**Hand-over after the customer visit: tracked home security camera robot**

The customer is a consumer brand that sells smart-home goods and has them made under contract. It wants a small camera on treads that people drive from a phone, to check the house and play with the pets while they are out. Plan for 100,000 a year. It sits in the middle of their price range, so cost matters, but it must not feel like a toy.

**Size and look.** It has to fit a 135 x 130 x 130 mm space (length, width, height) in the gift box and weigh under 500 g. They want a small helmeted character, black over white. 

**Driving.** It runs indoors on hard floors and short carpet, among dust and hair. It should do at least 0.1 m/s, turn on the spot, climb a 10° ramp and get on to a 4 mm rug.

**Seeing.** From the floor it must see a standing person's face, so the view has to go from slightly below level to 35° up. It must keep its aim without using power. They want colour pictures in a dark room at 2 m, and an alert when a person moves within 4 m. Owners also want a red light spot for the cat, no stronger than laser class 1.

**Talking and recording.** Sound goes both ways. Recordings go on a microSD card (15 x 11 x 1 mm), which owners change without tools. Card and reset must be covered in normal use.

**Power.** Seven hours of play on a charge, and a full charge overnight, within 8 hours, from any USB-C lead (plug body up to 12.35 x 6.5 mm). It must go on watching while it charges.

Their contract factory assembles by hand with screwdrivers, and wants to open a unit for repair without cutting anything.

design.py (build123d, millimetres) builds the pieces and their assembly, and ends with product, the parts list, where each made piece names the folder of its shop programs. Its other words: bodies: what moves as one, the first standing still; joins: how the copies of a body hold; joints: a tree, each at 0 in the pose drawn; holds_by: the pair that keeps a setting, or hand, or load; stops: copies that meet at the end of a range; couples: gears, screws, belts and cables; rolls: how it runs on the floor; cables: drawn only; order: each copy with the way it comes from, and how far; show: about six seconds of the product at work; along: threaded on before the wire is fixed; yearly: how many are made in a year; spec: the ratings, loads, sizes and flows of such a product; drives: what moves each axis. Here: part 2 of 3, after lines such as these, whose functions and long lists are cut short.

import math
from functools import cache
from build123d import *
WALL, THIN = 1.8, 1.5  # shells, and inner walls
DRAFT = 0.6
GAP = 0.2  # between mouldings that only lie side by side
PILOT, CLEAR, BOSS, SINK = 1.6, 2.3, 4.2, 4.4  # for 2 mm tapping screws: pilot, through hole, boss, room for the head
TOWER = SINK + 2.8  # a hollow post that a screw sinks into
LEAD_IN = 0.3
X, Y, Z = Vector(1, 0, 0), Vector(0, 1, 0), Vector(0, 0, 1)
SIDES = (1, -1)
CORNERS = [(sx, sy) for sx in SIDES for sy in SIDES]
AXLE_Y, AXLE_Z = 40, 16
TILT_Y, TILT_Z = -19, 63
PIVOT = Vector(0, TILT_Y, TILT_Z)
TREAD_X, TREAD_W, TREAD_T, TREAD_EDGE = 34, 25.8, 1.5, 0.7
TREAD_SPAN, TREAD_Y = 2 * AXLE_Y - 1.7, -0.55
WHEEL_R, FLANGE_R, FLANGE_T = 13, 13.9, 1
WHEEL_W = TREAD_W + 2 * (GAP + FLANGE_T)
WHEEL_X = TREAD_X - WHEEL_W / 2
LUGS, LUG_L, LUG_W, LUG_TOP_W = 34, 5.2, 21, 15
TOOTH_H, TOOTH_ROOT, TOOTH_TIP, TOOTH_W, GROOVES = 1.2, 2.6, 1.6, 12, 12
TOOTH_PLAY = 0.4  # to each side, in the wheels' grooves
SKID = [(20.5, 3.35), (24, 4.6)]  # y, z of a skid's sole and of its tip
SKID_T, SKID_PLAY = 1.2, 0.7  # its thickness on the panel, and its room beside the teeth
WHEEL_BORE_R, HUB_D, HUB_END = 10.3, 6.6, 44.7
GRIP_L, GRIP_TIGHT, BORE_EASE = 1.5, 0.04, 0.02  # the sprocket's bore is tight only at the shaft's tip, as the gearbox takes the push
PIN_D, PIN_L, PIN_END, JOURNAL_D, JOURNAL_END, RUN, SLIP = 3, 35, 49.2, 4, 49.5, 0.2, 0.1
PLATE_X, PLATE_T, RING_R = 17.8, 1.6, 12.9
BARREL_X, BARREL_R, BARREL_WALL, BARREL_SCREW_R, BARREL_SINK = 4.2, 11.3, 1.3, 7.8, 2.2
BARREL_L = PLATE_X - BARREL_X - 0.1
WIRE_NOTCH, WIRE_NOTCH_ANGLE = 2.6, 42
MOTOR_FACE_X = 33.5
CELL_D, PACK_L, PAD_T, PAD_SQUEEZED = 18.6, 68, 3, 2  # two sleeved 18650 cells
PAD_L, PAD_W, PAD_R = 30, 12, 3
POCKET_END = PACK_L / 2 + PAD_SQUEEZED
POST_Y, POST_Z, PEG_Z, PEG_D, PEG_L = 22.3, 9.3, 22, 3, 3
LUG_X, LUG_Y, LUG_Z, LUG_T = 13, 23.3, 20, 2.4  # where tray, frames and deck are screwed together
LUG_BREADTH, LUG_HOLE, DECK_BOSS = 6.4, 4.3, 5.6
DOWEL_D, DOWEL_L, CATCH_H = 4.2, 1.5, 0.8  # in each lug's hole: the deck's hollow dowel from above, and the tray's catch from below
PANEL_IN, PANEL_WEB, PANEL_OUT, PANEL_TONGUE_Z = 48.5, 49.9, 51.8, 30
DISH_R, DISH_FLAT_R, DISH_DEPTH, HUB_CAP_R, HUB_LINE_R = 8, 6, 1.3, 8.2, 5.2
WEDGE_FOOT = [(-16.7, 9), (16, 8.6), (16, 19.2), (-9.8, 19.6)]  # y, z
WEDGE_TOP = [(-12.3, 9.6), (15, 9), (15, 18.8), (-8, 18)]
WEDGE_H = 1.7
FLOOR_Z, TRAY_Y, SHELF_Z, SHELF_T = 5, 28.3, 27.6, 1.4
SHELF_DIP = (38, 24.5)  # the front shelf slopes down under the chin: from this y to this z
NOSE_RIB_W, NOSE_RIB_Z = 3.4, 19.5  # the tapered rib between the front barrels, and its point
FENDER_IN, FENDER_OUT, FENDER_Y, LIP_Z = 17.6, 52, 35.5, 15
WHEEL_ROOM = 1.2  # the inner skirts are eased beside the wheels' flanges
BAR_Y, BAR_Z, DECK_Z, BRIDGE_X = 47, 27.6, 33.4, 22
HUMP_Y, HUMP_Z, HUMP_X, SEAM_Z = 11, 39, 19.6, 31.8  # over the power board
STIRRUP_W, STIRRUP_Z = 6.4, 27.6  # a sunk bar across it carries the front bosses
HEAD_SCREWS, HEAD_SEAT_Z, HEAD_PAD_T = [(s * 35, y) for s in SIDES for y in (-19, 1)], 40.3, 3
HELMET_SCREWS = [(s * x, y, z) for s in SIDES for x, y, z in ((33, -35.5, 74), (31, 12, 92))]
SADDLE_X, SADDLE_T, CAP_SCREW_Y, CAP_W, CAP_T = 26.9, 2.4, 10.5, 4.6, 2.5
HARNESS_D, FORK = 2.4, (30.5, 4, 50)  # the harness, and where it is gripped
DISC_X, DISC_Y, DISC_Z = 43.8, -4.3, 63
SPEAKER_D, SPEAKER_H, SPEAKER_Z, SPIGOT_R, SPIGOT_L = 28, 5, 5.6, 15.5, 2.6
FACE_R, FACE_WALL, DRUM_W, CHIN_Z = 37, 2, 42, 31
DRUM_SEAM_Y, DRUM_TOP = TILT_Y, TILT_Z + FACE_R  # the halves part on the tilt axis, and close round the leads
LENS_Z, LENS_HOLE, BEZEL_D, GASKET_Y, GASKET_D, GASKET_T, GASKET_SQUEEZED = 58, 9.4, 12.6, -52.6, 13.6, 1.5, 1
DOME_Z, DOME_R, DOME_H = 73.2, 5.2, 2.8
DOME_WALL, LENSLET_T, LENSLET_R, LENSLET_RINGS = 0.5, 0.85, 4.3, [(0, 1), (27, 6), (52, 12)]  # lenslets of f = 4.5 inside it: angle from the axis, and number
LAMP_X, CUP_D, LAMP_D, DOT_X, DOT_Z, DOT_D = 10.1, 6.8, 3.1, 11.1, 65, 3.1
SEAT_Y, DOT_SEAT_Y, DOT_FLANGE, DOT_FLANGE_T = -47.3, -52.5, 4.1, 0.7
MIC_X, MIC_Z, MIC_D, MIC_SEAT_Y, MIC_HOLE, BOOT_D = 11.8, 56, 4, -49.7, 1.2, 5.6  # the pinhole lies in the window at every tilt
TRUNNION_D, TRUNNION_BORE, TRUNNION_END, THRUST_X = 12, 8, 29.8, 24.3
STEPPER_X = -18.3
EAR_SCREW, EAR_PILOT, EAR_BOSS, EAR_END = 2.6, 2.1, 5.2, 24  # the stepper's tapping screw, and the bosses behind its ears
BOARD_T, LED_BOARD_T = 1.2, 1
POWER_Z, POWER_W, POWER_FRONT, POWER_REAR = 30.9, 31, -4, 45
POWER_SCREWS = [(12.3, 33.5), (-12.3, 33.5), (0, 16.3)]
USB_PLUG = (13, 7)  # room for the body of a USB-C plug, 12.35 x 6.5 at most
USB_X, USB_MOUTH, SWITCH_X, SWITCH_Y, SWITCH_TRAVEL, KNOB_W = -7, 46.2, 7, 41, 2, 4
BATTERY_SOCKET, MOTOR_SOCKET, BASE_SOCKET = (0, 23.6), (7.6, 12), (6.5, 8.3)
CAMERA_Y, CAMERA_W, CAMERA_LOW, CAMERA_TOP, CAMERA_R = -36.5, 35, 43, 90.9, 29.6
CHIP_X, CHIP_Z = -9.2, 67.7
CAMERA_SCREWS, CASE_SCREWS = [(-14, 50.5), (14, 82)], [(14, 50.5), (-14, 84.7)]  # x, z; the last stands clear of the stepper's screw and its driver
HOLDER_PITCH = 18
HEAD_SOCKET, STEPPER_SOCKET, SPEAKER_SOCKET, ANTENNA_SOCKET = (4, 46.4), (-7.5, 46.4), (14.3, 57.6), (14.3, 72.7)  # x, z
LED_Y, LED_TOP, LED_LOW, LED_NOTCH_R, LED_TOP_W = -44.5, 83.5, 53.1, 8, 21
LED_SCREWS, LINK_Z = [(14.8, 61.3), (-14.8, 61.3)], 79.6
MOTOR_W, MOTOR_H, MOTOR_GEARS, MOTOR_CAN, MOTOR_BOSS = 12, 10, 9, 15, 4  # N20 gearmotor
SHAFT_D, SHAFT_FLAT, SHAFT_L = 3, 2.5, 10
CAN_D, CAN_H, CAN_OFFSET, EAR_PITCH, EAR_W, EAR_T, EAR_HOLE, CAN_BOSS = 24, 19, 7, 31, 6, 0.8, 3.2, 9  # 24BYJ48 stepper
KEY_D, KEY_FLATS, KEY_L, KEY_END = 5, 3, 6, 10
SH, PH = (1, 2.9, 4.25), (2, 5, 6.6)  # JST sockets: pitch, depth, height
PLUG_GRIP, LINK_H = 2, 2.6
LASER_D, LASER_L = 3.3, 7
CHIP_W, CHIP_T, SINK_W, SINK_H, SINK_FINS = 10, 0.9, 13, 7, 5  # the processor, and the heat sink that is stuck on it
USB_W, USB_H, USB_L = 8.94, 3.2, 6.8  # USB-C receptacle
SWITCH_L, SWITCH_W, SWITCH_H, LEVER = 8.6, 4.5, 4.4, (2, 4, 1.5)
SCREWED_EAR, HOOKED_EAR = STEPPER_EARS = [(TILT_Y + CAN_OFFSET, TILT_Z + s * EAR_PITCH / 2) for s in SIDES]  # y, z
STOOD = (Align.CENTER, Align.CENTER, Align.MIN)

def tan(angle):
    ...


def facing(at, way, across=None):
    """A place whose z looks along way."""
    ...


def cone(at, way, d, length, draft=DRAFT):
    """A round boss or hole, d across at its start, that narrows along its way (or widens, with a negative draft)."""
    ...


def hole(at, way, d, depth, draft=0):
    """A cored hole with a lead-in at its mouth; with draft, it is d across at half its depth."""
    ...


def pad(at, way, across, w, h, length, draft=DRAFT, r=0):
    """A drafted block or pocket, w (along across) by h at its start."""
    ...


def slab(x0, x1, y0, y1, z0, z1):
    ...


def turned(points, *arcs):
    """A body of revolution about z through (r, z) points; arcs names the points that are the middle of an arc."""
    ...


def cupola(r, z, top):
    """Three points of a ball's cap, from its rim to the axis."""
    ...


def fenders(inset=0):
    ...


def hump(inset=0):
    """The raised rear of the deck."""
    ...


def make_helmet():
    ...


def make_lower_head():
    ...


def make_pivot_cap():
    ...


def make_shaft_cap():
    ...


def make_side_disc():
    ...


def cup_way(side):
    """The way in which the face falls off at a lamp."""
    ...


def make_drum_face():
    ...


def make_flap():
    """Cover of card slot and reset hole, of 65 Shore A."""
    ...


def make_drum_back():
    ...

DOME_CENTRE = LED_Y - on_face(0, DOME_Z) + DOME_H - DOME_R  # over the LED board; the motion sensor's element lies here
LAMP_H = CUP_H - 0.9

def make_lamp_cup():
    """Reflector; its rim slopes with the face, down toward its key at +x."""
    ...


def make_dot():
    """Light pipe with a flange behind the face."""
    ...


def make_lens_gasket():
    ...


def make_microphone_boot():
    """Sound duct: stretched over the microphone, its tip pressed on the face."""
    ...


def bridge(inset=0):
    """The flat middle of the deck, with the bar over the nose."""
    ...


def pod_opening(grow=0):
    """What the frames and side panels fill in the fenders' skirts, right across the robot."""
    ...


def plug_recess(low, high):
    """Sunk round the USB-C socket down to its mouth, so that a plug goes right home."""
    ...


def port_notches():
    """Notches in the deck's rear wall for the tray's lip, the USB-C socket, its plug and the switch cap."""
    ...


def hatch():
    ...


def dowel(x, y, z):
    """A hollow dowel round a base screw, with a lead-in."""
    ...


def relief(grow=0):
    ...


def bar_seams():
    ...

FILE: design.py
def make_deck():
    with BuildPart() as deck:
        add([*[f - relief() for f in fenders()], bridge() - bar_seams(), hump()])
        add([*[f - relief(THIN) for f in fenders(THIN)], bridge(WALL), hump(WALL)], mode=Mode.SUBTRACT)
        add(pod_opening() - slab(0.1 - FENDER_IN, FENDER_IN - 0.1, -60, 0, -1, 40), mode=Mode.SUBTRACT)
        add((pod_opening(WHEEL_ROOM) & slab(-WHEEL_X - 1, WHEEL_X + 1, -60, 60, 1, 39)) - pad((0, 0, 0), Z, X, 2 * (WHEEL_X - WHEEL_ROOM), 130, 40, -DRAFT), mode=Mode.SUBTRACT)
        for z, w in ((STIRRUP_Z, 2 * FENDER_IN - 0.3), (AXLE_Z + RING_R + GAP, 2 * FENDER_IN + THIN)):  # between the frames, and over them into the skirts
            add(pad((0, -LUG_Y, z), Z, X, w, STIRRUP_W + 2 * (z - STIRRUP_Z) * tan(DRAFT), DECK_Z - z - 0.5, -DRAFT))
        add([*port_notches(), hatch()], mode=Mode.SUBTRACT)
        for sx in SIDES:
            for sy, roof in ((-1, STIRRUP_Z + THIN), (1, HUMP_Z)):
                x, y, z = sx * LUG_X, sy * LUG_Y, LUG_Z + LUG_T
                add([cone((x, y, z), Z, DECK_BOSS, roof - z - 1, -DRAFT), dowel(x, y, z)])
                add(hole((x, y, z - DOWEL_L), Z, PILOT, roof - z + DOWEL_L - THIN, DRAFT), mode=Mode.SUBTRACT)
        for x, y in POWER_SCREWS:
            add(cone((x, y, POWER_Z + BOARD_T), Z, BOSS, HUMP_Z - POWER_Z - BOARD_T - 1, -DRAFT))
            add(hole((x, y, POWER_Z + BOARD_T), Z, PILOT, 5.6, DRAFT), mode=Mode.SUBTRACT)
        for x, y in HEAD_SCREWS:  # pads that the head stands on
            add([cone((x, y, HEAD_SEAT_Z), -Z, 6, 1.2, -10), cone((x, y, HEAD_SEAT_Z - HEAD_PAD_T), Z, 5.5, 1.5, -10)])
            add(hole((x, y, HEAD_SEAT_Z - HEAD_PAD_T), Z, CLEAR, HEAD_PAD_T), mode=Mode.SUBTRACT)
        add([cone((x, y, DECK_Z), Z, SINK + 0.6, 10, 0) for x, y, _ in HELMET_SCREWS], mode=Mode.SUBTRACT)  # the helmet's screws are reached through these
    return deck.part


def tray_section(inset):
    """The tray's outside (0) or inside (its wall), as y, z from front to rear."""
    lean, shelf = (SHELF_Z - FLOOR_Z) * tan(1), SHELF_Z + inset * SHELF_T / THIN
    half = [(BAR_Y - WALL - 0.4, shelf), (TRAY_Y - inset, shelf), (TRAY_Y - inset - lean, FLOOR_Z + inset * 0.9)]
    dip = [(SHELF_DIP[0] - inset * 0.15, shelf), (TRAY_Y - inset, SHELF_DIP[1] + inset * 0.5)]
    return [(-y, z) for y, z in (half[0], *dip, half[2])] + half[:0:-1] + [(BAR_Y - inset - 0.1, shelf), (BAR_Y - inset * 0.95, SEAM_Z - 0.1)]


def tray_bore(x, y):
    return cone((x, y, LUG_Z - THIN), -Z, SINK, LUG_Z, -DRAFT)


def catch(x, y):
    """A ring round a base screw, ramped toward the outside. A frame's lug rides over it and snaps down, as the shelves over the barrels spring by 0.6."""
    ramp = Plane((x, y, LUG_Z + (CATCH_H + 0.1) / 2), z_dir=(math.copysign(CATCH_H - 0.1, x), 0, DOWEL_D))
    return cone((x, y, LUG_Z), Z, DOWEL_D, CATCH_H + 1, 0).split(ramp, Keep.BOTTOM)


def tray_sides():
    return pad((0, 0, SEAM_Z), -Z, X, 2 * (PLATE_X - GAP - 0.1), 200, SEAM_Z)


def lip_recess():
    return plug_recess(SEAM_Z, POWER_Z + BOARD_T + (USB_H - USB_PLUG[1]) / 2)


def make_tray():
    half = PLATE_X - GAP - 0.1
    with BuildPart() as tray:
        with BuildSketch(Plane.YZ) as section:
            Polygon(*tray_section(0), *tray_section(THIN)[::-1], align=None)
            corners = section.vertices().sort_by(Axis.Y)
            fillet(corners[2:4], 1)
            fillet(corners[:2], 1 + THIN)
        extrude(amount=half + 1, both=True)
        add(tray_sides(), mode=Mode.INTERSECT)
        for sx in SIDES:
            for sy in SIDES:
                x, y = sx * LUG_X, sy * LUG_Y
                add(pad((x, y + sy * 0.55, LUG_Z), -Z, X, TOWER - 0.2, TOWER + 0.5, LUG_Z - FLOOR_Z - 1, -DRAFT, 2) & slab(-20, 20, 0.9 - TRAY_Y, TRAY_Y - 0.9, FLOOR_Z + 1.2, 30))
                add(catch(x, y))
                add([tray_bore(x, y), cone((x, y, LUG_Z + CATCH_H), -Z, CLEAR, CATCH_H + 2, 0)], mode=Mode.SUBTRACT)
            add(pad((sx * half, TRAY_Y + 3, SHELF_Z - 1), Z, X, 7, 4.6, 4, 0, 1), mode=Mode.SUBTRACT)  # way for a motor's leads
        add(lip_recess(), mode=Mode.SUBTRACT)
        add(Solid.make_cone(0.3, NOSE_RIB_W / 2, SHELF_DIP[1] + 0.9 - NOSE_RIB_Z, Plane((0, 0.1 - TRAY_Y, NOSE_RIB_Z))) & slab(-5, 5, -40, 0.5 - TRAY_Y, 0, 40))
    return tray.part


def skid(x, way, top):
    """A smooth rail beside the tread's teeth: an obstacle presses the plain band against it, and the teeth stay clear of the battery pocket."""
    half = [*SKID, *top]
    with BuildPart() as rail:
        with BuildSketch(Plane.YZ.offset(x)):
            Polygon(*half, *[(-y, z) for y, z in half[::-1]], align=None)
        extrude(amount=way * (abs(TREAD_X - x) - TOOTH_W / 2 - SKID_PLAY), taper=DRAFT)
    return rail.part


def make_left_frame():
    inner, outer = PLATE_X, PLATE_X + PLATE_T
    end = POCKET_END + THIN
    with BuildPart() as frame:
        with BuildSketch(Plane.YZ.offset(inner)):
            with Locations((0, AXLE_Z)):
                SlotCenterToCenter(2 * AXLE_Y, 2 * RING_R)
        extrude(amount=PLATE_T)
        with BuildSketch(Plane.YZ.offset(outer)):  # battery pocket, with the posts of the side panel
            with Locations((0, AXLE_Z)):
                SlotCenterToCenter(CELL_D, CELL_D + 3.6)
            for s in SIDES:
                a, b = Vector(s * POST_Y, POST_Z), Vector(s * CELL_D / 2, AXLE_Z)
                SlotCenterPoint((a + b) / 2, a, TOWER + 0.2)
        extrude(amount=end - outer, taper=DRAFT)
        add(skid(outer, 1, [(SKID[1][0], POST_Z - 3)]))
        with BuildSketch(Plane.YZ.offset(inner)):
            with Locations((0, AXLE_Z)):
                SlotCenterToCenter(CELL_D, CELL_D + 0.8)
        extrude(amount=POCKET_END - inner, taper=DRAFT, mode=Mode.SUBTRACT)
        add(cone((end, 0, PEG_Z), X, PEG_D + 3, PEG_L))
        add(hole((end + PEG_L, 0, PEG_Z), -X, PEG_D + 0.1, PEG_L), mode=Mode.SUBTRACT)
        add(pad((outer, AXLE_Y, AXLE_Z), X, Y, MOTOR_W + 3.4, MOTOR_H + 3.4, MOTOR_FACE_X + THIN - outer, DRAFT, 2.4))  # socket of the N20 gearbox, 12 x 10
        add(pad((MOTOR_FACE_X, AXLE_Y, AXLE_Z), -X, Y, MOTOR_W + GAP, MOTOR_H + GAP, 17, -DRAFT), mode=Mode.SUBTRACT)
        add(cone((MOTOR_FACE_X, AXLE_Y, AXLE_Z), X, MOTOR_BOSS + GAP, 3, 0), mode=Mode.SUBTRACT)
        add([cone((inner, -AXLE_Y, AXLE_Z), -X, HUB_D, inner - PIN_END + PIN_L + THIN), cone((outer, -AXLE_Y, AXLE_Z), X, HUB_D, WHEEL_X - outer - GAP)])
        add(hole((WHEEL_X - GAP, -AXLE_Y, AXLE_Z), -X, PIN_D + SLIP, WHEEL_X - GAP - PIN_END + PIN_L), mode=Mode.SUBTRACT)  # the pin is shut in between frame and panel
        for s in SIDES:
            add([cone((POCKET_END, s * POST_Y, POST_Z), -X, SINK - 0.1, 20, -DRAFT), cone((end, s * POST_Y, POST_Z), -X, CLEAR, 2, 0)], mode=Mode.SUBTRACT)
            for z in (AXLE_Z + BARREL_SCREW_R, AXLE_Z - BARREL_SCREW_R):
                tip = Vector(BARREL_X + BARREL_SINK + THIN, s * AXLE_Y, z)
                add(cone(tip, X, BOSS - 0.2, inner - tip.X, -DRAFT))
                add(hole(tip, X, PILOT, 8, DRAFT), mode=Mode.SUBTRACT)
            add(pad((LUG_X, s * LUG_Y, LUG_Z + LUG_T / 2), X, Y, LUG_BREADTH, LUG_T, inner - LUG_X, -DRAFT))
            add(pad((LUG_X, s * LUG_Y, LUG_Z + LUG_T / 2), -X, Y, LUG_BREADTH, LUG_T, LUG_BREADTH / 2 + 0.2))
            add(cone((LUG_X, s * LUG_Y, LUG_Z - 1), Z, LUG_HOLE, LUG_T + 2, 0), mode=Mode.SUBTRACT)
    return frame.part


def make_right_frame():
    return mirror(make_left_frame(), Plane.YZ)


def wire_notches():
    return [Rot(0, 0, s * WIRE_NOTCH_ANGLE) * pad((BARREL_R - 1, 0, BARREL_L - WIRE_NOTCH), Z, X, 5, WIRE_NOTCH, 4, -3) for s in SIDES]


def make_barrel():
    """Cap over a motor or an idler's boss, along z from its end face."""
    length, r = BARREL_L, BARREL_R - BARREL_WALL
    grow = length * tan(DRAFT)
    with BuildPart() as barrel:
        add(turned([(0, 0), (BARREL_R - 0.3, 0), (BARREL_R, 0.3), (BARREL_R + grow, length), (r + grow + LEAD_IN, length), (r + grow, length - LEAD_IN), (r, THIN), (0, THIN)]))
        reach = MOTOR_FACE_X - MOTOR_GEARS - MOTOR_CAN - 1 - BARREL_X
        add(cone((0, 0, THIN), Z, 4.4, reach - THIN))  # keeps the motor in its socket
        add(cone((0, 0, reach), -Z, 2, reach - THIN, 0), mode=Mode.SUBTRACT)
        for s in SIDES:
            add(pad((0, s * (BARREL_SCREW_R + 1), THIN - 0.1), Z, X, 6.4, 8.4, BARREL_SINK + 0.1, DRAFT, 2.6) & cone((0, 0, 0), Z, 2 * r + 1, length, 0))
            add([cone((0, s * BARREL_SCREW_R, BARREL_SINK), -Z, 4, BARREL_SINK, -DRAFT), cone((0, s * BARREL_SCREW_R, 0), Z, CLEAR, BARREL_SINK + THIN, 0)], mode=Mode.SUBTRACT)
        add(wire_notches(), mode=Mode.SUBTRACT)
    return barrel.part


def make_left_panel():
    t, low = PANEL_OUT - PANEL_IN, HUB_END + GAP - PANEL_IN
    back = [(0, low), (HUB_D / 2 + 0.2, low), (HUB_D / 2 + 0.3, 0), (RING_R, 0), (RING_R - 0.05, t - 0.6), (RING_R - 0.25, t - 0.17), (RING_R - 0.7, t)]
    front = back + [(DISH_R + 0.6, t), (DISH_R - 0.6, t - 0.3), (DISH_FLAT_R + 0.4, t - DISH_DEPTH), (0, t - DISH_DEPTH)]
    rear = back + [(RING_R - 2, t), (HUB_CAP_R + 0.9, t - 0.5), (HUB_CAP_R + 0.2, t - 0.9), (HUB_CAP_R - 0.2, t - 0.2), (HUB_LINE_R + 0.3, t - 0.2), (HUB_LINE_R, t - 0.5), (HUB_LINE_R - 0.3, t - 0.2), (0, t - 0.2)]
    with BuildPart() as panel:
        with BuildSketch(Plane.YZ.offset(PANEL_IN)):
            with Locations((0, (AXLE_Z - RING_R + 0.2 + PANEL_TONGUE_Z) / 2)):
                Rectangle(2 * AXLE_Y - 1, PANEL_TONGUE_Z - AXLE_Z + RING_R - 0.2)
        extrude(amount=PANEL_WEB - PANEL_IN)
        for y, profile, bore, end in ((-AXLE_Y, front, PIN_D + SLIP, PIN_END + 0.3), (AXLE_Y, rear, JOURNAL_D + RUN, JOURNAL_END + 0.4)):
            add(Pos(PANEL_IN, y, AXLE_Z) * Rot(0, 90, 0) * turned(profile, 5, 8))
            flare = cone((PANEL_WEB - 0.1, y, AXLE_Z), X, 2 * RING_R + 2.4, t - 1.9, 45)  # the ring runs out into the recess
            add(flare & slab(PANEL_IN, PANEL_OUT, 1 - AXLE_Y, AXLE_Y - 1, AXLE_Z - RING_R + 0.3, AXLE_Z + RING_R - 0.1) - cone((PANEL_IN, y, AXLE_Z), X, 2 * RING_R - 2, t, 0))
            add(hole((PANEL_IN + low, y, AXLE_Z), X, bore, end - PANEL_IN - low), mode=Mode.SUBTRACT)
        ramp = lambda y: PANEL_WEB + 0.05 + WEDGE_H * (WEDGE_TOP[1][0] - y) / (WEDGE_TOP[1][0] - WEDGE_TOP[0][0])
        add(Solid.make_loft([Wire.make_polygon([(PANEL_WEB - 0.2, y, z) for y, z in WEDGE_FOOT]), Wire.make_polygon([(ramp(y), y, z) for y, z in WEDGE_TOP])], ruled=True))
        end = POCKET_END + THIN
        for s in SIDES:
            add(cone((end, s * POST_Y, POST_Z), X, BOSS, PANEL_IN - end, -DRAFT))
            add(hole((end, s * POST_Y, POST_Z), X, PILOT, PANEL_IN - end - 0.5, DRAFT), mode=Mode.SUBTRACT)
        add(cone((end + 0.4, 0, PEG_Z), X, PEG_D - 0.1, PANEL_IN - end - 0.4, -DRAFT))
        add(skid(PANEL_IN, -1, [(y - 0.2, z + SKID_T) for y, z in SKID[::-1]]))
    return panel.part


def make_right_panel():
    return mirror(make_left_panel(), Plane.YZ)


def tread_places():
    """Each lug's place round the tread: its origin on the wheels' line of centres, x outward."""
    r = WHEEL_R + TREAD_T / 2
    half = TREAD_SPAN + math.pi * r
    places = []
    for k in range(LUGS):
        turn, s = divmod((k * 2 * half / LUGS + math.pi * r / 2) % (2 * half), half)
        bend = min(s, math.pi * r)
        places.append(Rot(0, 0, 180 * turn) * Pos(TREAD_SPAN / 2 - (s - bend), 0) * Rot(0, 0, math.degrees(bend / r) - 90))
    return places


def make_tread():
    """Endless rubber belt of 65 Shore A, lying along x about its middle. It is drawn unstretched, so its ends lie in the wheels."""
    back = WHEEL_R + TREAD_T
    with BuildPart() as lug:
        for r, length, w in ((back - 0.5, LUG_L + 0.3, LUG_W + 1), (AXLE_Z - 0.6, LUG_L - 0.3, LUG_W - 1), (AXLE_Z, LUG_L - 1.2, LUG_TOP_W)):
            with BuildSketch(Plane.YZ.offset(r)):
                Rectangle(length, w)
        loft(ruled=True)
        add(cone((0, 0, -TREAD_W), Z, 2 * AXLE_Z + 0.02, 2 * TREAD_W, 0), mode=Mode.INTERSECT)
    with BuildPart() as tread:
        with BuildSketch():
            SlotCenterToCenter(TREAD_SPAN, 2 * back)
            SlotCenterToCenter(TREAD_SPAN, 2 * WHEEL_R, mode=Mode.SUBTRACT)
        extrude(amount=TREAD_W / 2, both=True)
        chamfer([edge for side in tread.faces().filter_by(Axis.Z) for edge in side.outer_wire().edges()], TREAD_EDGE)
        tooth = pad((WHEEL_R + 0.2, 0, 0), -X, Y, TOOTH_ROOT, TOOTH_W, TOOTH_H + 0.2, math.degrees(math.atan((TOOTH_ROOT - TOOTH_TIP) / 2 / TOOTH_H)))
        add([place * shape for place in tread_places() for shape in (lug.part, tooth)])
    return tread.part


def sprocket_grooves(way):
    """Every second groove. Half of them are open outward (1) and half inward (-1), so that their closed ends guide the tread's teeth from both sides."""
    root = WHEEL_R - TOOTH_H - 0.1
    with BuildPart() as grooves:
        with BuildSketch(Plane.XY.offset(WHEEL_W / 2 - way * (TOOTH_W / 2 + TOOTH_PLAY))):
            with PolarLocations(0, GROOVES // 2, (way < 0) * 360 / GROOVES):
                Polygon((root, -TOOTH_TIP / 2 - 0.2), (WHEEL_R + 1, -TOOTH_ROOT / 2 - 0.8), (WHEEL_R + 1, TOOTH_ROOT / 2 + 0.8), (root, TOOTH_TIP / 2 + 0.2), align=None)
        extrude(amount=way * (WHEEL_W + TOOTH_W + 2) / 2, taper=-DRAFT)
    return grooves.part


def make_sprocket():
    """Along z from its flange; hollow toward the motor's socket."""
    length, foot, top = WHEEL_W - FLANGE_T - GAP, MOTOR_FACE_X + THIN + 0.5 - WHEEL_X, HUB_END - WHEEL_X
    web, tip, r = foot + 0.6, JOURNAL_END - WHEEL_X, WHEEL_BORE_R
    with BuildPart() as sprocket:
        add(turned([(0, foot), (HUB_D / 2, foot), (HUB_D / 2 + 0.05, web), (r - 0.2, web), (r, 0), (FLANGE_R - 0.4, 0), (FLANGE_R, 0.4), (FLANGE_R, FLANGE_T), (WHEEL_R + 0.1, FLANGE_T), (WHEEL_R - 0.17, length),
                    (r - 0.1, length), (r - 0.2, web + WALL), (HUB_D / 2 + 0.05, web + WALL), (HUB_D / 2 - 0.05, top), (JOURNAL_D / 2, top), (JOURNAL_D / 2 - 0.05, tip - 0.4), (JOURNAL_D / 2 - 0.4, tip), (0, tip)]))
        add([sprocket_grooves(way) for way in SIDES], mode=Mode.SUBTRACT)
        for play, short in ((-GRIP_TIGHT, 0), (BORE_EASE, GRIP_L)):  # D bore for the gearmotor's shaft, 3 with 2.5 over the flat
            with BuildSketch(Plane.XY.offset(foot)):
                Circle((SHAFT_D + play) / 2)
                with Locations((0, SHAFT_FLAT + play / 2)):
                    Rectangle(SHAFT_D, SHAFT_D, mode=Mode.SUBTRACT)
            extrude(amount=MOTOR_FACE_X + SHAFT_L - WHEEL_X - foot - short, mode=Mode.SUBTRACT)
        add(cone((0, 0, foot), Z, SHAFT_D + 2 * LEAD_IN, 0.8, 45), mode=Mode.SUBTRACT)
    return sprocket.part


def make_idler():
    """Along z from its inner flange; the groove in its middle passes the tread's teeth."""
    mid, top, r, groove = WHEEL_W / 2, HUB_END - WHEEL_X, WHEEL_BORE_R, TOOTH_W / 2 + TOOTH_PLAY
    rim = [(r + 0.15, 0), (FLANGE_R - 0.8, 0), (FLANGE_R, FLANGE_T / 2), (FLANGE_R, FLANGE_T - 0.1), (WHEEL_R + 0.1, FLANGE_T + 0.1), (WHEEL_R + 0.1, mid - groove - 0.5), (WHEEL_R - TOOTH_H - 0.1, mid - groove)]
    half = [(HUB_D / 2 + 0.1, mid - WALL / 2), (r, mid - WALL / 2), *rim]
    with BuildPart() as idler:
        add(turned([(0, 0), (HUB_D / 2 - 0.05, 0), *half, *[(a, WHEEL_W - z) for a, z in half[::-1]], (HUB_D / 2 - 0.02, top), (0, top)]))
        add([hole((0, 0, z), way, PIN_D + RUN + depth * tan(0.52), depth, 0.52) for z, way, depth in ((0, Z, mid), (top, -Z, top - mid))], mode=Mode.SUBTRACT)
    return idler.part


def make_battery_pad():
    with BuildPart() as foam:
        with BuildSketch():
            RectangleRounded(PAD_L, PAD_W, PAD_R)
        extrude(amount=PAD_T)
    return foam.part

def make_switch_cap():
    """Along z from its flange, which slides behind the deck's rear wall."""
    with BuildPart() as knob:
        add(pad((0, 0, 0), Z, X, 8.6, SWITCH_H - 0.4, 1.2, 1, 0.6))
        add(pad((0, 0, 1.2), Z, X, KNOB_W, SWITCH_H - 0.6, 3.9, 1, 0.6))
        add(pad((0, 0, 0), Z, X, LEVER[0] - 0.04, LEVER[2] - 0.04, LEVER[1] - 0.3, 0), mode=Mode.SUBTRACT)
    return knob.part


# ================================================================ boards
def make_power_board():
    with BuildPart() as board:
        with BuildSketch() as shape:
            with Locations((0, (POWER_FRONT + POWER_REAR) / 2)):
                Rectangle(POWER_W, POWER_REAR - POWER_FRONT)
            with Locations((POWER_W / 2, LUG_Y), (-POWER_W / 2, LUG_Y)):
                Rectangle(2 * (POWER_W / 2 - LUG_X) + DECK_BOSS + 1, DECK_BOSS + 1, mode=Mode.SUBTRACT)
            fillet(shape.vertices(), 1)
            with Locations(*POWER_SCREWS):
                Circle(1.1, mode=Mode.SUBTRACT)
        extrude(amount=BOARD_T)
    return board.part


def upright(x, z):
    """A place on the drum's boards, which lie about the lens with their top to the rear."""
    return -x, z - LENS_Z


def make_camera_board():
    with BuildPart() as board:
        with BuildSketch() as shape:
            with Locations(upright(0, TILT_Z)):
                Circle(CAMERA_R)
            with Locations(upright(0, (CAMERA_LOW + CAMERA_TOP) / 2)):
                Rectangle(CAMERA_W, CAMERA_TOP - CAMERA_LOW, mode=Mode.INTERSECT)
            fillet(shape.vertices().group_by(Axis.Y)[0], 2)
            with Locations(*[upright(*p) for p in CAMERA_SCREWS + CASE_SCREWS], (HOLDER_PITCH / 2, 0), (-HOLDER_PITCH / 2, 0)):
                Circle(1.1, mode=Mode.SUBTRACT)
        extrude(amount=BOARD_T)
    return board.part


def make_led_board():
    with BuildPart() as board:
        with BuildSketch() as shape:
            half = [(CAMERA_W / 2, LED_LOW), (CAMERA_W / 2, DOME_Z + 2), (LED_TOP_W / 2, DOME_Z + 6.5), (LED_TOP_W / 2 - 3, LED_TOP)]
            Polygon(*[upright(-x, z) for x, z in half], *[upright(x, z) for x, z in half[::-1]], align=None)
            Circle(LED_NOTCH_R, mode=Mode.SUBTRACT)
            Rectangle(2 * LED_NOTCH_R, 10, align=(Align.CENTER, Align.MAX), mode=Mode.SUBTRACT)
            with Locations(*[upright(*p) for p in LED_SCREWS]):
                Circle(1.1, mode=Mode.SUBTRACT)
        extrude(amount=LED_BOARD_T)
    return board.part


# ================================================================ bought parts
def make_screw(length, d=2):
    """Pan-head tapping screw."""
    r = d / 2
    with BuildPart() as screw:
        add(turned([(0, -length), (0.2 * r, -length), (r, 1.6 * r - length), (r, 0), (1.9 * r, 0), (1.9 * r, 0.95 * r), (1.3 * r, 1.65 * r), (0, 1.65 * r)]))
        with BuildSketch(Plane.XY.offset(0.9 * r)):
            Rectangle(d, d / 4)
            Rectangle(d / 4, d)
        extrude(amount=r, mode=Mode.SUBTRACT)
    return screw.part


def make_pin():
    with BuildPart() as pin:
        Cylinder(PIN_D / 2, PIN_L, align=STOOD)
        chamfer(pin.edges().filter_by(GeomType.CIRCLE), 0.3)
    return pin.part


def make_gearmotor():
    """N20; the gearbox's front lies on z = 0."""
    end, hung = -MOTOR_GEARS - MOTOR_CAN, (Align.CENTER, Align.CENTER, Align.MAX)
    with BuildPart() as motor:
        Box(MOTOR_W, MOTOR_H, 1.5, align=hung)
        with Locations((0, 0, 1 - MOTOR_GEARS)):
            Box(MOTOR_W, MOTOR_H, 1, align=hung)
        with Locations((MOTOR_W / 2 - 1.1, 1.1 - MOTOR_H / 2, -0.5), (1.1 - MOTOR_W / 2, MOTOR_H / 2 - 1.1, -0.5)):
            Cylinder(1, MOTOR_GEARS - 1, align=hung)  # posts between the plates
        with Locations((-1.8, -1.8, 0.8 - MOTOR_GEARS)):
            Cylinder(2.9, 3.2, align=STOOD)  # a middle gear
        Cylinder(MOTOR_BOSS / 2, 0.8, align=STOOD)
        Cylinder(SHAFT_D / 2 + 0.03, 4, mode=Mode.SUBTRACT)
        with BuildSketch(Plane.XY.offset(-MOTOR_GEARS)):
            Circle(MOTOR_W / 2)
            Rectangle(MOTOR_W + 1, MOTOR_H, mode=Mode.INTERSECT)
        extrude(amount=-MOTOR_CAN)
        with Locations((0, 0, end)):
            Cylinder(2.5, 1, align=hung)  # rear bearing
        with Locations((-4, 0, end), (4, 0, end)):
            Box(0.4, 1.8, 3, align=hung)  # terminals
    return motor.part


def make_gearmotor_shaft():
    with BuildPart() as shaft:
        with Locations((0, 0, -4.5)):
            Cylinder(SHAFT_D / 2, SHAFT_L + 4.5, align=STOOD)
        with Locations((0, SHAFT_FLAT - SHAFT_D / 2, 1)):
            Box(SHAFT_D, SHAFT_D, SHAFT_L, align=(Align.CENTER, Align.MIN, Align.MIN), mode=Mode.SUBTRACT)
        with BuildSketch(Plane.XY.offset(-4.5)):
            Circle(3.3)
            with PolarLocations(3.5, 22):
                Rectangle(0.9, 0.5)  # teeth of the last gear
        extrude(amount=2.8)
    return shaft.part


def make_stepper():
    """The ears' front lies on z = 0, the can's centre toward -y."""
    with BuildPart() as motor:
        with Locations((0, -CAN_OFFSET, -CAN_H)):
            Cylinder(CAN_D / 2, CAN_H, align=STOOD)
        fillet(motor.edges().group_by(Axis.Z)[0], 0.8)
        with Locations((0, -CAN_OFFSET - CAN_D / 2, 1 - CAN_H)):
            Box(13, 6, CAN_H - 2.5, align=STOOD)  # wire cover
        with BuildSketch(Plane.XY.offset(-EAR_T)):
            with Locations((0, -CAN_OFFSET)):
                SlotCenterToCenter(EAR_PITCH, EAR_W)
            with Locations((EAR_PITCH / 2, -CAN_OFFSET), (-EAR_PITCH / 2, -CAN_OFFSET)):
                Circle(EAR_HOLE / 2, mode=Mode.SUBTRACT)
        extrude(amount=EAR_T)
        Cylinder(CAN_BOSS / 2, 1.5, align=STOOD)
        Cylinder(KEY_D / 2 + 0.05, 12, mode=Mode.SUBTRACT)
    return motor.part


def make_stepper_shaft():
    with BuildPart() as shaft:
        with Locations((0, 0, -5.5)):
            Cylinder(KEY_D / 2, KEY_END + 5.5, align=STOOD)
        with Locations(*[(0, s * (KEY_FLATS + KEY_D) / 2, KEY_END - KEY_L) for s in SIDES]):
            Box(KEY_D, KEY_D, KEY_L, align=STOOD, mode=Mode.SUBTRACT)
    return shaft.part


def make_battery():
    """Two cells side by side in a sleeve, the protection board in the valley between them."""
    with BuildPart() as pack:
        with BuildSketch(Plane.YZ):
            with Locations((CELL_D / 2, 0), (-CELL_D / 2, 0)):
                Circle(CELL_D / 2)
            Rectangle(CELL_D, CELL_D - 3)
        extrude(amount=PACK_L / 2, both=True)
    return pack.part


def make_speaker():
    """Its rim lies on z = 0, the magnet toward -z."""
    r = SPEAKER_D / 2
    with BuildPart() as speaker:
        add(turned([(0, -0.5), (3.5, -1.2), (r - 2, -0.5), (r - 2, 0), (r, 0), (r, -1.4), (r - 3, -2.6), (6.7, -2.6), (6.7, -SPEAKER_H), (0, -SPEAKER_H)]))
        with Locations((-9, 0, -3)):
            Box(3, 5, 1)  # terminals
    return speaker.part


HOLDER_H, LENS_SHOULDER, LENS_FRONT = 9, CAMERA_Y - GASKET_Y - GASKET_SQUEEZED, 18.3


def make_lens_holder():
    """M12 x 0.5 board mount."""
    with BuildPart() as holder:
        with BuildSketch():
            SlotCenterToCenter(HOLDER_PITCH, BOSS)
            with Locations((HOLDER_PITCH / 2, 0), (-HOLDER_PITCH / 2, 0)):
                Circle(PILOT / 2, mode=Mode.SUBTRACT)
        extrude(amount=5.6)
        Cylinder(7.3, HOLDER_H, align=STOOD)
        Cylinder(6, HOLDER_H, align=STOOD, mode=Mode.SUBTRACT)
    return holder.part


def make_lens():
    return turned([(0, 4), (6, 4), (6, 11.5), (7, 11.5), (7, LENS_SHOULDER), (4.55, LENS_SHOULDER), (4.55, LENS_FRONT), (0, LENS_FRONT)])


def make_lens_glass():
    return turned([(0, LENS_FRONT), (4.4, LENS_FRONT), (4.4, LENS_FRONT + 0.4), (3.2, LENS_FRONT + 0.7), *cupola(2.2, LENS_FRONT + 0.5, LENS_FRONT + 1.2)], 3, 5)


def make_can(d, height):
    """A round part that stands on a board: lamp, laser, sensor, microphone."""
    with BuildPart() as can:
        Cylinder(d / 2, height, align=STOOD)
        fillet(can.edges().group_by(Axis.Z)[-1], 0.3)
    return can.part


def make_dome():
    """Lens of the motion sensor, in a black that passes infrared: smooth outside, with 19 lenslets inside. It stands on the LED board."""
    centre, seat, r = DOME_CENTRE, LED_Y - SEAT_Y, DOME_R - DOME_WALL
    with BuildPart() as room:
        add(turned([(0, 0), (r + 0.1, 0), (r, centre), (r * 0.6, centre + r * 0.8), (0, centre + r)], 3))
        for angle, count in LENSLET_RINGS:
            for k in range(count):
                way = Z.rotate(Axis.Y, angle).rotate(Axis.Z, 360 * (k + 0.5) / count)
                add(Solid.make_sphere(LENSLET_R, Plane(Z * centre + way * (DOME_R - LENSLET_T + LENSLET_R), x_dir=way, z_dir=way.cross(Vector(1, 0.1, 0)))), mode=Mode.SUBTRACT)
    with BuildPart() as dome:
        add(turned([(0, 0), (DOME_R + 0.7, 0), (DOME_R + 0.65, seat), (DOME_R + 0.06, seat), (DOME_R, centre), (DOME_R * 0.6, centre + DOME_R * 0.8), (0, centre + DOME_R)], 5))
        add(room.part, mode=Mode.SUBTRACT)
    return dome.part


def make_processor():
    with BuildPart() as chip:
        Box(CHIP_W, CHIP_W, CHIP_T, align=STOOD)
    return chip.part


def make_heat_sink():
    pitch = (SINK_W - 1) / (SINK_FINS - 1)
    with BuildPart() as sink:
        Box(SINK_W, SINK_W, SINK_H, align=STOOD)
        with Locations((0, 0, THIN)), GridLocations(pitch, 0, SINK_FINS - 1, 1):
            Box(pitch - 1, SINK_W, SINK_H, align=STOOD, mode=Mode.SUBTRACT)
    return sink.part


def make_antenna():
    with BuildPart() as antenna:
        Box(8, 20, 0.3, align=STOOD)
    return antenna.part


def make_socket(ways, series):
    """JST socket; its mouth looks toward +z and has a keyway."""
    pitch, depth, height = series
    with BuildPart() as socket:
        Box((ways + 2) * pitch, depth, height, align=STOOD)
        with BuildSketch(Plane.XY.offset(1)):
            Rectangle((ways + 1) * pitch, depth - 1)
            with Locations((0, depth / 2 - 0.4)):
                Rectangle(pitch, 0.8)
        extrude(amount=height, mode=Mode.SUBTRACT)
    return socket.part


def make_plug(ways, series):
    pitch, depth, height = series
    with BuildPart() as plug:
        with BuildSketch(Plane.XY.offset(1)):
            Rectangle((ways + 1) * pitch + 0.02, depth - 0.98)
            with Locations((0, depth / 2 - 0.5)):
                Rectangle(pitch - 0.2, 0.8)
        extrude(amount=height - 1)
        with Locations((0, 0, height)):
            Box((ways + 2) * pitch, depth - 0.3, PLUG_GRIP, align=STOOD)
    return plug.part


def make_link_header():
    """2 x 4 pins at 1.27, from the LED board to the camera board."""
    with BuildPart() as header:
        Box(5.1, 3.2, LINK_H, align=STOOD)
        with GridLocations(1.27, 1.27, 4, 2):
            Box(0.4, 0.4, LINK_H + 3, align=STOOD)
    return header.part


def make_link_socket():
    height = CAMERA_Y - LED_Y - LED_BOARD_T - LINK_H
    with BuildPart() as socket:
        Box(5.5, 3.2, height, align=STOOD)
        with Locations((0, 0, 1)), GridLocations(1.27, 1.27, 4, 2):
            Box(0.38, 0.38, height, align=STOOD, mode=Mode.SUBTRACT)
    return socket.part


def make_usb_socket():
    """Its mouth lies at y = 0 and looks toward +y."""
    with BuildPart() as socket:
        with BuildSketch(Plane.XZ):
            with Locations((0, USB_H / 2)):
                RectangleRounded(USB_W, USB_H, 1.2)
        extrude(amount=USB_L)
        with BuildSketch(Plane.XZ):
            with Locations((0, USB_H / 2)):
                RectangleRounded(8.34, 2.56, 1)
                Rectangle(6.7, 0.7, mode=Mode.SUBTRACT)
        extrude(amount=USB_L - 0.6, mode=Mode.SUBTRACT)
    return socket.part


def make_switch():
    with BuildPart() as body:
        Box(SWITCH_L, SWITCH_W, SWITCH_H, align=STOOD)
        with Locations((0, SWITCH_W / 2, SWITCH_H / 2)):
            Box(LEVER[0] + SWITCH_TRAVEL, 2, LEVER[2] + 0.1, mode=Mode.SUBTRACT)
    return body.part


def make_switch_lever():
    with BuildPart() as lever:
        with Locations((-SWITCH_TRAVEL / 2, SWITCH_W / 2 - 0.95, SWITCH_H / 2)):
            Box(LEVER[0], LEVER[1] + 0.95, LEVER[2], align=(Align.CENTER, Align.MIN, Align.CENTER))
    return lever.part


# ================================================================ places
POWER_TOP, CAMERA_REAR = POWER_Z + BOARD_T, CAMERA_Y + BOARD_T
ANTENNA_AT = Vector(DRUM_W / 2 - FACE_WALL - 7 * tan(1), DRUM_SEAM_Y - 7, 77.5)  # in the face, beside its socket
# name, ways, series, place of the socket
CONNECTORS = [
    ("Battery", 3, PH, facing((*BATTERY_SOCKET, POWER_Z), -Z, X)),
    ("Motor", 2, SH, facing((MOTOR_SOCKET[0], MOTOR_SOCKET[1] - SH[2] / 2, POWER_Z - SH[1] / 2), Y, X)),
    ("Motor", 2, SH, facing((-MOTOR_SOCKET[0], MOTOR_SOCKET[1] - SH[2] / 2, POWER_Z - SH[1] / 2), Y, X)),
    ("Harness", 10, SH, facing((BASE_SOCKET[0] - SH[2] / 2, BASE_SOCKET[1], POWER_TOP + SH[1] / 2), X, Y)),
    ("Harness", 10, SH, facing((HEAD_SOCKET[0], CAMERA_REAR, HEAD_SOCKET[1]), Y, X)),
    ("Stepper", 5, SH, facing((STEPPER_SOCKET[0], CAMERA_REAR, STEPPER_SOCKET[1]), Y, X)),
    ("Speaker", 2, SH, facing((SPEAKER_SOCKET[0], CAMERA_REAR, SPEAKER_SOCKET[1]), Y, Z)),
]


def mated(kind, make):
    return [place * make(ways, series) for name, ways, series, place in CONNECTORS if name == kind]


if __name__ == "__main__":
    short, middle = make_screw(6), make_screw(8)
    frame, panel, disc, barrel, tread = make_left_frame(), make_left_panel(), make_side_disc(), make_barrel(), make_tread()
    wheel = lambda s, x, y: facing((s * x, y, AXLE_Z), X * s, Y * s)
    forward = lambda x, y, z, across=X: facing((x, y, z), -Y, across)
    stepper = facing(PIVOT + X * STEPPER_X, -X, -Z)
    switch = Pos(SWITCH_X, SWITCH_Y, POWER_TOP)
    assembly = Compound(children=[
        Pos() * make_tray(),  # Tray-1
        Pos() * make_deck(),  # Deck-1
        Pos() * frame,  # Left frame-1
        Pos() * make_right_frame(),  # Right frame-1
        Pos() * panel,  # Left panel-1
        Pos() * make_right_panel(),  # Right panel-1
        *[facing((sx * BARREL_X, sy * AXLE_Y, AXLE_Z), X * sx, Y * -sy) * barrel for sx, sy in CORNERS],  # Barrel
        *[wheel(s, MOTOR_FACE_X, AXLE_Y) * make_gearmotor() for s in SIDES],  # Gearmotor
        *[wheel(s, MOTOR_FACE_X, AXLE_Y) * make_gearmotor_shaft() for s in SIDES],  # Gearmotor shaft
        *[wheel(s, WHEEL_X, AXLE_Y) * make_sprocket() for s in SIDES],  # Sprocket
        *[wheel(s, WHEEL_X, -AXLE_Y) * make_idler() for s in SIDES],  # Idler
        *[wheel(s, PIN_END - PIN_L, -AXLE_Y) * make_pin() for s in SIDES],  # Idler pin
        *[wheel(s, TREAD_X, TREAD_Y) * tread for s in SIDES],  # Tread
        Pos(0, 0, AXLE_Z) * make_battery(),  # Battery-1
        *[wheel(s, PACK_L / 2 + PAD_SQUEEZED - PAD_T, 0) * make_battery_pad() for s in SIDES],  # Battery pad
        Pos(0, 0, POWER_Z) * make_power_board(),  # Power board-1
        Pos(USB_X, USB_MOUTH, POWER_TOP) * make_usb_socket(),  # USB socket-1
        switch * make_switch(),  # Switch-1
        switch * make_switch_lever(),  # Switch lever-1
        switch * facing((-SWITCH_TRAVEL / 2, SWITCH_W / 2 + 0.3, SWITCH_H / 2), Y, X) * make_switch_cap(),  # Switch cap-1
        Pos() * make_lower_head(),  # Lower head-1
        Pos() * make_helmet(),  # Helmet-1
        *[facing((s * DISC_X, DISC_Y, DISC_Z), X * s, Y * s) * disc for s in SIDES],  # Side disc
        facing((DISC_X + SPEAKER_Z, DISC_Y, DISC_Z), X, Y) * make_speaker(),  # Speaker-1
        Pos(PIVOT + X * SADDLE_X) * make_pivot_cap(),  # Pivot cap-1
        Pos(PIVOT - X * SADDLE_X) * make_shaft_cap(),  # Shaft cap-1
        Pos() * make_drum_face(),  # Face-1
        Pos() * make_drum_back(),  # Drum back-1
        Pos() * make_flap(),  # Flap-1
        stepper * make_stepper(),  # Stepper-1
        stepper * make_stepper_shaft(),  # Stepper shaft-1
        facing(ANTENNA_AT, Vector(-1, tan(1), 0), Vector(tan(1), 1, 0)) * make_antenna(),  # Antenna-1
        forward(0, LED_Y, DOME_Z) * make_dome(),  # Dome-1
        *[forward(s * LAMP_X, LED_Y, DOME_Z, cup_way(s)) * make_lamp_cup() for s in SIDES],  # Lamp cup
        forward(-DOT_X, DOT_SEAT_Y, DOT_Z) * make_dot(),  # Red dot-1
        forward(DOT_X, DOT_SEAT_Y, DOT_Z) * make_dot(),  # White dot-1
        facing((0, LED_Y, LENS_Z), Y, -X) * make_led_board(),  # LED board-1
        *[forward(s * LAMP_X, LED_Y, DOME_Z) * make_can(LAMP_D, LAMP_H) for s in SIDES],  # Lamp
        forward(-DOT_X, LED_Y, DOT_Z) * make_can(LASER_D, LASER_L),  # Laser-1
        forward(DOT_X, LED_Y, DOT_Z) * make_can(3.9, LASER_L),  # Light sensor-1
        forward(0, LED_Y, DOME_Z) * make_can(5.4, DOME_CENTRE + 0.5),  # Motion sensor-1
        facing((0, LED_Y + LED_BOARD_T, LINK_Z), Y, X) * make_link_header(),  # Link header-1
        facing((0, CAMERA_Y, LENS_Z), Y, -X) * make_camera_board(),  # Camera board-1
        facing((CHIP_X, CAMERA_REAR, CHIP_Z), Y, X) * make_processor(),  # Processor-1
        facing((CHIP_X, CAMERA_REAR + CHIP_T, CHIP_Z), Y, X) * make_heat_sink(),  # Heat sink-1
        forward(0, CAMERA_Y, LINK_Z) * make_link_socket(),  # Link socket-1
        forward(0, CAMERA_Y, LENS_Z) * make_lens_holder(),  # Lens holder-1
        forward(0, CAMERA_Y, LENS_Z) * make_lens(),  # Lens-1
        forward(0, CAMERA_Y, LENS_Z) * make_lens_glass(),  # Lens glass-1
        forward(0, GASKET_Y + GASKET_T, LENS_Z) * make_lens_gasket(),  # Lens gasket-1
        forward(MIC_X, LED_Y, MIC_Z) * make_can(MIC_D, 1.9),  # Microphone-1
        forward(MIC_X, LED_Y, MIC_Z) * make_microphone_boot(),  # Microphone boot-1
        *mated("Battery", make_socket),  # Battery socket
        *mated("Battery", make_plug),  # Battery plug
        *mated("Motor", make_socket),  # Motor socket
        *mated("Motor", make_plug),  # Motor plug
        *mated("Harness", make_socket),  # Harness socket
        *mated("Harness", make_plug),  # Harness plug
        *mated("Stepper", make_socket),  # Stepper socket
        *mated("Stepper", make_plug),  # Stepper plug
        *mated("Speaker", make_socket),  # Speaker socket
        *mated("Speaker", make_plug),  # Speaker plug
        *[facing((sx * (BARREL_X + BARREL_SINK), sy * AXLE_Y, AXLE_Z + s * BARREL_SCREW_R), X * -sx) * short for sx, sy in CORNERS for s in SIDES],  # Barrel screw
        *[facing((sx * POCKET_END, sy * POST_Y, POST_Z), X * -sx) * short for sx, sy in CORNERS],  # Panel screw
        *[facing((sx * LUG_X, sy * LUG_Y, LUG_Z - THIN), -Z) * middle for sx, sy in CORNERS],  # Base screw
        *[facing((x, y, POWER_Z), -Z) * short for x, y in POWER_SCREWS],  # Power board screw
        *[facing((x, y, HEAD_SEAT_Z - HEAD_PAD_T), -Z) * middle for x, y in HEAD_SCREWS],  # Head screw
        *[facing((x, y, z - THIN), -Z) * short for x, y, z in HELMET_SCREWS],  # Helmet screw
        *[Pos(sx * SADDLE_X, TILT_Y + sy * CAP_SCREW_Y, TILT_Z + CAP_T) * middle for sx, sy in CORNERS],  # Cap screw
        facing((STEPPER_X + EAR_T, *SCREWED_EAR), X) * make_screw(6, EAR_SCREW),  # Stepper screw-1
        *[facing((x, LED_Y + LED_BOARD_T, z), Y) * short for x, z in LED_SCREWS],  # LED board screw
        *[facing((x, CAMERA_REAR, z), Y) * short for x, z in CAMERA_SCREWS],  # Camera board screw
        *[facing((s * HOLDER_PITCH / 2, CAMERA_REAR, LENS_Z), Y) * short for s in SIDES],  # Holder screw
        *[facing((x, CAMERA_REAR + THIN, z), Y) * middle for x, z in CASE_SCREWS],  # Drum screw
    ])


# ================================================================ product
WHITE, BLACK, RUBBER = "#f2f2f4 plastic", "#2b2b2d plastic", "#1b1b1b rubber"
N20, STEPPER = "micro metal gear motor N20, 3 V, 100 rpm", "small geared stepper 24BYJ48, 5 V, 1:64, can 24 mm, shaft 5 mm"
LENS, SLIDE_SWITCH = "M12 board lens, 3.6 mm, f/2, with infrared-cut filter", "right-angle slide switch SK-12D07, 12 V 0.1 A"
SCREWS = {"Barrel": 6, "Panel": 6, "Base": 8, "Power board": 6, "Head": 8, "Helmet": 6, "Cap": 8, "Stepper": 6, "LED board": 6, "Camera board": 6, "Holder": 6, "Drum": 8}
UP, DOWN, LEFT, RIGHT, REAR, FRONT = [0, 0, 1], [0, 0, -1], [1, 0, 0], [-1, 0, 0], [0, 1, 0], [0, -1, 0]


def made(name, material, finish):
    return {name: {"folder": name.lower().replace(" ", "_"), "material": material, "finish": finish}}


def bought(name, what, material, finish, grams, **more):
    return {name: {"bought": what, "material": material, "finish": finish, "grams": grams, **more}}


def copies(name, *numbers):
    return [f"{name}-{n}" for n in numbers]


def put(names, way=None, travel=20):
    return {"put": [names] if isinstance(names, str) else names, **({"from": way, "travel": travel} if way else {})}


def track_unit(side, n):
    out, inward = (LEFT, RIGHT) if n == 1 else (RIGHT, LEFT)
    return {"group": f"{side.lower()} track", "steps": [
        put(f"{side} frame-1"), put([f"Gearmotor-{n}", f"Gearmotor shaft-{n}"], inward, 40), put(copies("Barrel", 2 * n - 1, 2 * n), inward),
        put(copies("Barrel screw", *range(4 * n - 3, 4 * n + 1)), inward), put(f"Idler pin-{n}", out, 30), put([f"Idler-{n}", f"Sprocket-{n}"], out, 35),
        {"put": [f"Tread-{n}"], "in_place": "wound"},
        put(f"{side} panel-1", out), put(copies("Panel screw", 2 * n - 1, 2 * n), inward, 45)]}


def plug_end(k, across=0):
    """Where a wire leaves the plug of a connector, and its direction."""
    _, _, series, place = CONNECTORS[k]
    plane = Plane(place)
    return [list(plane.from_local_coords((across, 0, series[2] + PLUG_GRIP))), list(plane.z_dir)]


def cable(d, colour, *points):
    return {"d": d, "finish": f"{colour} plastic", "through": [list(p) for p in points]}


def battery_lead(k, d, colour):
    """From the plug in a loop behind the pack, long enough to lift the top, and over the rear cell to the protection board."""
    y, lane = BATTERY_SOCKET[1] + 1.6 * k, -7.2 - 1.5 * k
    way = [([3, y, 12.5], DOWN), ([(3 + lane) / 2, y, 8], RIGHT), ([lane, y, 13], UP), ([lane, 19.3, 23.2], [0, -1, 1]), ([lane, CELL_D / 2, 26.3], FRONT), ([lane, 0.5, 23.7], [0, -1, -0.5])]
    return cable(d, colour, ("frame", *plug_end(0, PH[0] * k)), *[("frame", *point) for point in way])


def side_by_side(body, way, offset):
    """One core of a flat lead; way: rows of place, direction, and the direction in which its cores lie side by side."""
    return [(body, list(Vector(at) + Vector(across).normalized() * offset), along) for at, along, across in way]


def motor_leads(s):
    """From the plug in a loop over the pack, which lets the top lie beside the base; then over the tray's shelf and through the barrel's notch to both terminals."""
    end, leads = MOTOR_FACE_X - MOTOR_GEARS - MOTOR_CAN - 2, []
    inner, outer, level, turn = 11.6, 16.8, 26.6, -15
    loop = [([10.4, 19.1, 28.2], [1, 0, -0.5], [0.5, 0.6, 0.8]), ([inner + 1.7, 15.8, level + 0.3], [0, -1, -0.1], [0.3, 0, 1]), ([inner, 6, level], FRONT, UP), ([inner, turn, level], FRONT, UP),
            ([(inner + outer) / 2, turn - (outer - inner) / 2, level], LEFT, UP), ([outer, turn, level], REAR, UP), ([outer, 18, level], REAR, UP), ([outer, 24, 29.4], [0, 1, 0.7], [0, -0.7, 1]),
            ([outer, 27.8, 30.6], REAR, UP), ([outer - 0.2, 31, 27.3], DOWN, REAR), ([outer - 0.4, 32.1, 23.1], [-0.25, 0.55, -1], [0, 1, 0.6])]
    for d, colour, last in ((-0.45, "red", [([13.5, 32.3, 18.6], [-1, -0.1, -0.7]), ([10, 32.3, 16.8], [-1, 0.1, -0.3]), ([end, AXLE_Y - 4.2, AXLE_Z], REAR)]),
                            (0.45, "black", [([12.5, 33.5, 20], [-1, 0, -0.2]), ([end, 37, 19.4], REAR), ([end, 40.5, 19.4], REAR), ([end, AXLE_Y + 3.7, AXLE_Z + 0.9], [0, 0.3, -1])])):
        way = [row[1:] for row in side_by_side("frame", loop, d)] + last
        leads.append(cable(0.8, colour, ("frame", *plug_end(1 if s > 0 else 2, -s * d)), *[("frame", [s * p[0], *p[1:]], [s * w[0], *w[1:]]) for p, w in way]))
    return leads


def stepper_lead(k, colour):
    """One of five cores, from the wire cover to the plug. Their loop lies in the chin, and lets the drum's halves lie apart."""
    way = [([STEPPER_X + CAN_H - 1, TILT_Y + CAN_OFFSET + CAN_D / 2 + 1.5, TILT_Z], LEFT, UP), ([6.5, 0, 57], [0, -0.5, -1], LEFT), ([6.5, -9, 44.5], [0, -1, -0.9], LEFT), ([6.5, -22, 37.5], FRONT, LEFT), ([6.5, -33, 37.5], FRONT, LEFT),
           ([0.5, -39, 37.5], RIGHT, FRONT), ([-5.5, -33, 37.5], REAR, RIGHT), ([-6, -23, 37.5], REAR, RIGHT), ([-7, -18.5, 42], UP, RIGHT), ([STEPPER_SOCKET[0], -23, STEPPER_SOCKET[1]], FRONT, RIGHT)]
    return cable(0.8, colour, *side_by_side("drum", way, 0.9 * k), ("drum", plug_end(5, -SH[0] * k)[0], FRONT))


def speaker_lead(d, colour):
    """Through the trunnion, then in a loop long enough to wire the drum beside the head."""
    y, z = TILT_Y - 1.5, TILT_Z + 1.5
    inside = [([14.5, -23.5, 61], [0.3, 1, 1], [0, -1, 1]), ([19.5, y, z], LEFT, FRONT), ([TRUNNION_END, y, z], LEFT, [0, -1, -0.35])]
    loop = [([33.5, y - 1.5, 70], UP, FRONT), ([33.5, y - 1.5, 81], UP, FRONT), ([33.5, -9.5, 93], REAR, UP), ([33.5, 3, 81], DOWN, REAR), ([33.5, 2, 69], [0, -0.3, -1], REAR), ([36, -8, 62.5], [0.6, -1, 0], DOWN)]
    return cable(0.8, colour, ("drum", *plug_end(6, d)), *side_by_side("drum", inside, d), *side_by_side("frame", loop, d), ("frame", [DISC_X + SPEAKER_Z - 3.5, DISC_Y - 9, DISC_Z - 3 * d], LEFT))


def harness():
    """Up beside the drum to the fork, over an arch that takes the twist and lets the power board hang under the deck, and in through the trunnion."""
    y, z = TILT_Y + 0.7, TILT_Z - 1
    rise = [plug_end(3), ([18.6, 8, 38.2], [0.6, -0.1, 1]), ([23, 5.8, 45.4], [0.8, -0.3, 1]), (list(FORK), [1, -0.1, 0.55])]
    over = [([37.5, 2.5, 60], [0.1, -0.1, 1]), ([38, 0.5, 73], [0, -0.15, 1]), ([38, -8.5, 81.5], FRONT), ([38, y + 0.5, 71], [0, -0.1, -1]), ([TRUNNION_END - 1, y, z], RIGHT)]
    inside = [([17, y, z], RIGHT), ([8.5, y + 0.3, 55.5], [-0.45, -0.1, -1]), (plug_end(4)[0], FRONT)]
    return cable(HARNESS_D, "grey", *[("frame", *row) for row in rise + over], *[("drum", *row) for row in inside])


product = {
    "name": "Tracked home camera robot",
    "yearly": 100000,
    "pieces": {
        **made("Tray", "ABS", WHITE), **made("Deck", "ABS", WHITE), **made("Barrel", "ABS", WHITE),
        **made("Left frame", "ABS", WHITE), **made("Right frame", "ABS", WHITE), **made("Left panel", "ABS", WHITE), **made("Right panel", "ABS", WHITE),
        **made("Sprocket", "acetal (POM)", "#4a4a4c plastic"), **made("Idler", "acetal (POM)", "#4a4a4c plastic"), **made("Tread", "rubber NR", RUBBER),
        **made("Battery pad", "foam", "black foam"), **made("Switch cap", "ABS", BLACK),
        **made("Lower head", "ABS", WHITE), **made("Helmet", "ABS", BLACK), **made("Side disc", "ABS", WHITE),
        **made("Pivot cap", "acetal (POM)", WHITE), **made("Shaft cap", "acetal (POM)", WHITE),
        **made("Face", "ABS", BLACK), **made("Drum back", "ABS", BLACK), **made("Flap", "TPE", "#303032 plastic"),
        **made("Lamp cup", "ABS", "chrome"),
        "Red dot": {"folder": "dot", "material": "PC", "finish": "#e01010 plastic"}, "White dot": {"folder": "dot", "material": "PC", "finish": "white plastic"},
        **made("Lens gasket", "foam", "black foam"), **made("Microphone boot", "silicone", "black rubber"),
        **made("Power board", "FR4", "green plastic"), **made("Camera board", "FR4", "black plastic"), **made("LED board", "FR4", "black plastic"),
        **bought("Gearmotor", N20, "steel", "zinc steel", 8.5), **bought("Gearmotor shaft", N20, "steel", "steel", 1.5),
        **bought("Stepper", STEPPER, "zinc steel", "zinc steel", 27), **bought("Stepper shaft", STEPPER, "brass", "brass", 2),
        **bought("Battery", "lithium-ion pack 1S2P 18650, 3.7 V 5200 mAh, with protection board and 100 k thermistor", "lithium-ion cells in a PVC sleeve", "blue plastic", 95),
        **bought("Speaker", "small loudspeaker 28 x 5, 8 ohm, 1 W", "steel", "zinc steel", 6),
        **bought("Lens holder", "M12 lens holder, screws 18 apart", "PC", "black plastic", 1, threads=[{"male": False, "d": 12, "pitch": 0.5, "from": [0, 0, HOLDER_H], "to": [0, 0, 2]}]),
        **bought("Lens", LENS, "PC", "black plastic", 3.5, threads=[{"male": True, "d": 12, "pitch": 0.5, "from": [0, 0, 11.5], "to": [0, 0, 4]}]),
        **bought("Lens glass", LENS, "glass", "#5b3fc4 plastic", 0.2),
        **bought("Lamp", "white power LED 3 mm flat top on spacer, 3 V 60 mA, 22 lm", "epoxy", "#f6e61e plastic", 0.15),
        **bought("Laser", "laser diode module 3.3 x 7, 650 nm, class 1, 3 V 20 mA", "brass", "brass", 0.4),
        **bought("Light sensor", "photoresistor 4 mm on spacer, 50 k at 10 lux", "epoxy", "white plastic", 0.1),
        **bought("Motion sensor", "digital pyroelectric sensor, TO-46 can on spacer, 3 V", "steel", "nickel", 0.3),
        **bought("Dome", "lens cap for a pyroelectric sensor, 10 mm, 19 facets, black, 5 m", "HDPE", "#161618 plastic", 0.25),
        **bought("Microphone", "surface-mount electret microphone, 4 mm, 2 V, -42 dB", "aluminium", "aluminium", 0.05),
        **bought("Processor", "camera processor with memory, QFN-88 10 x 10, 0.7 W", "epoxy", "black plastic", 0.25),
        **bought("Heat sink", f"self-adhesive finned heat sink {SINK_W} x {SINK_W} x {SINK_H}", "aluminium", "black paint", 1.7),
        **bought("Antenna", "self-adhesive 2.4 GHz flex antenna 8 x 20 with U.FL lead", "polyimide", "black plastic", 0.2),
        **bought("USB socket", "USB-C receptacle, 6 pins, 5 V 3 A", "stainless steel", "steel", 0.6),
        **bought("Switch", SLIDE_SWITCH, "zinc steel", "zinc steel", 0.37), **bought("Switch lever", SLIDE_SWITCH, "pom", "black plastic", 0.04),
        **bought("Link header", "pin header 2 x 4, 1.27 mm, surface mount", "PA6", "black plastic", 0.1), **bought("Link socket", "pin socket 2 x 4, 1.27 mm, surface mount", "PA6", "black plastic", 0.1),
        **{f"{name} {part}": {"bought": f"JST {'PH' if series is PH else 'SH'} {part}, {ways} ways", "material": "PA6", "finish": "#efe8d8 plastic", "grams": round(0.04 * ways * series[0] ** 2, 2)}
           for name, ways, series, _ in CONNECTORS for part in ("socket", "plug")},
        "Idler pin": {"bought": f"ISO2338 {PIN_D}x{PIN_L}"},
        **{f"{name} screw": {"bought": f"TAPPING {EAR_SCREW if name == 'Stepper' else 2}x{length}", "finish": "blackened steel"} for name, length in SCREWS.items()},
    },
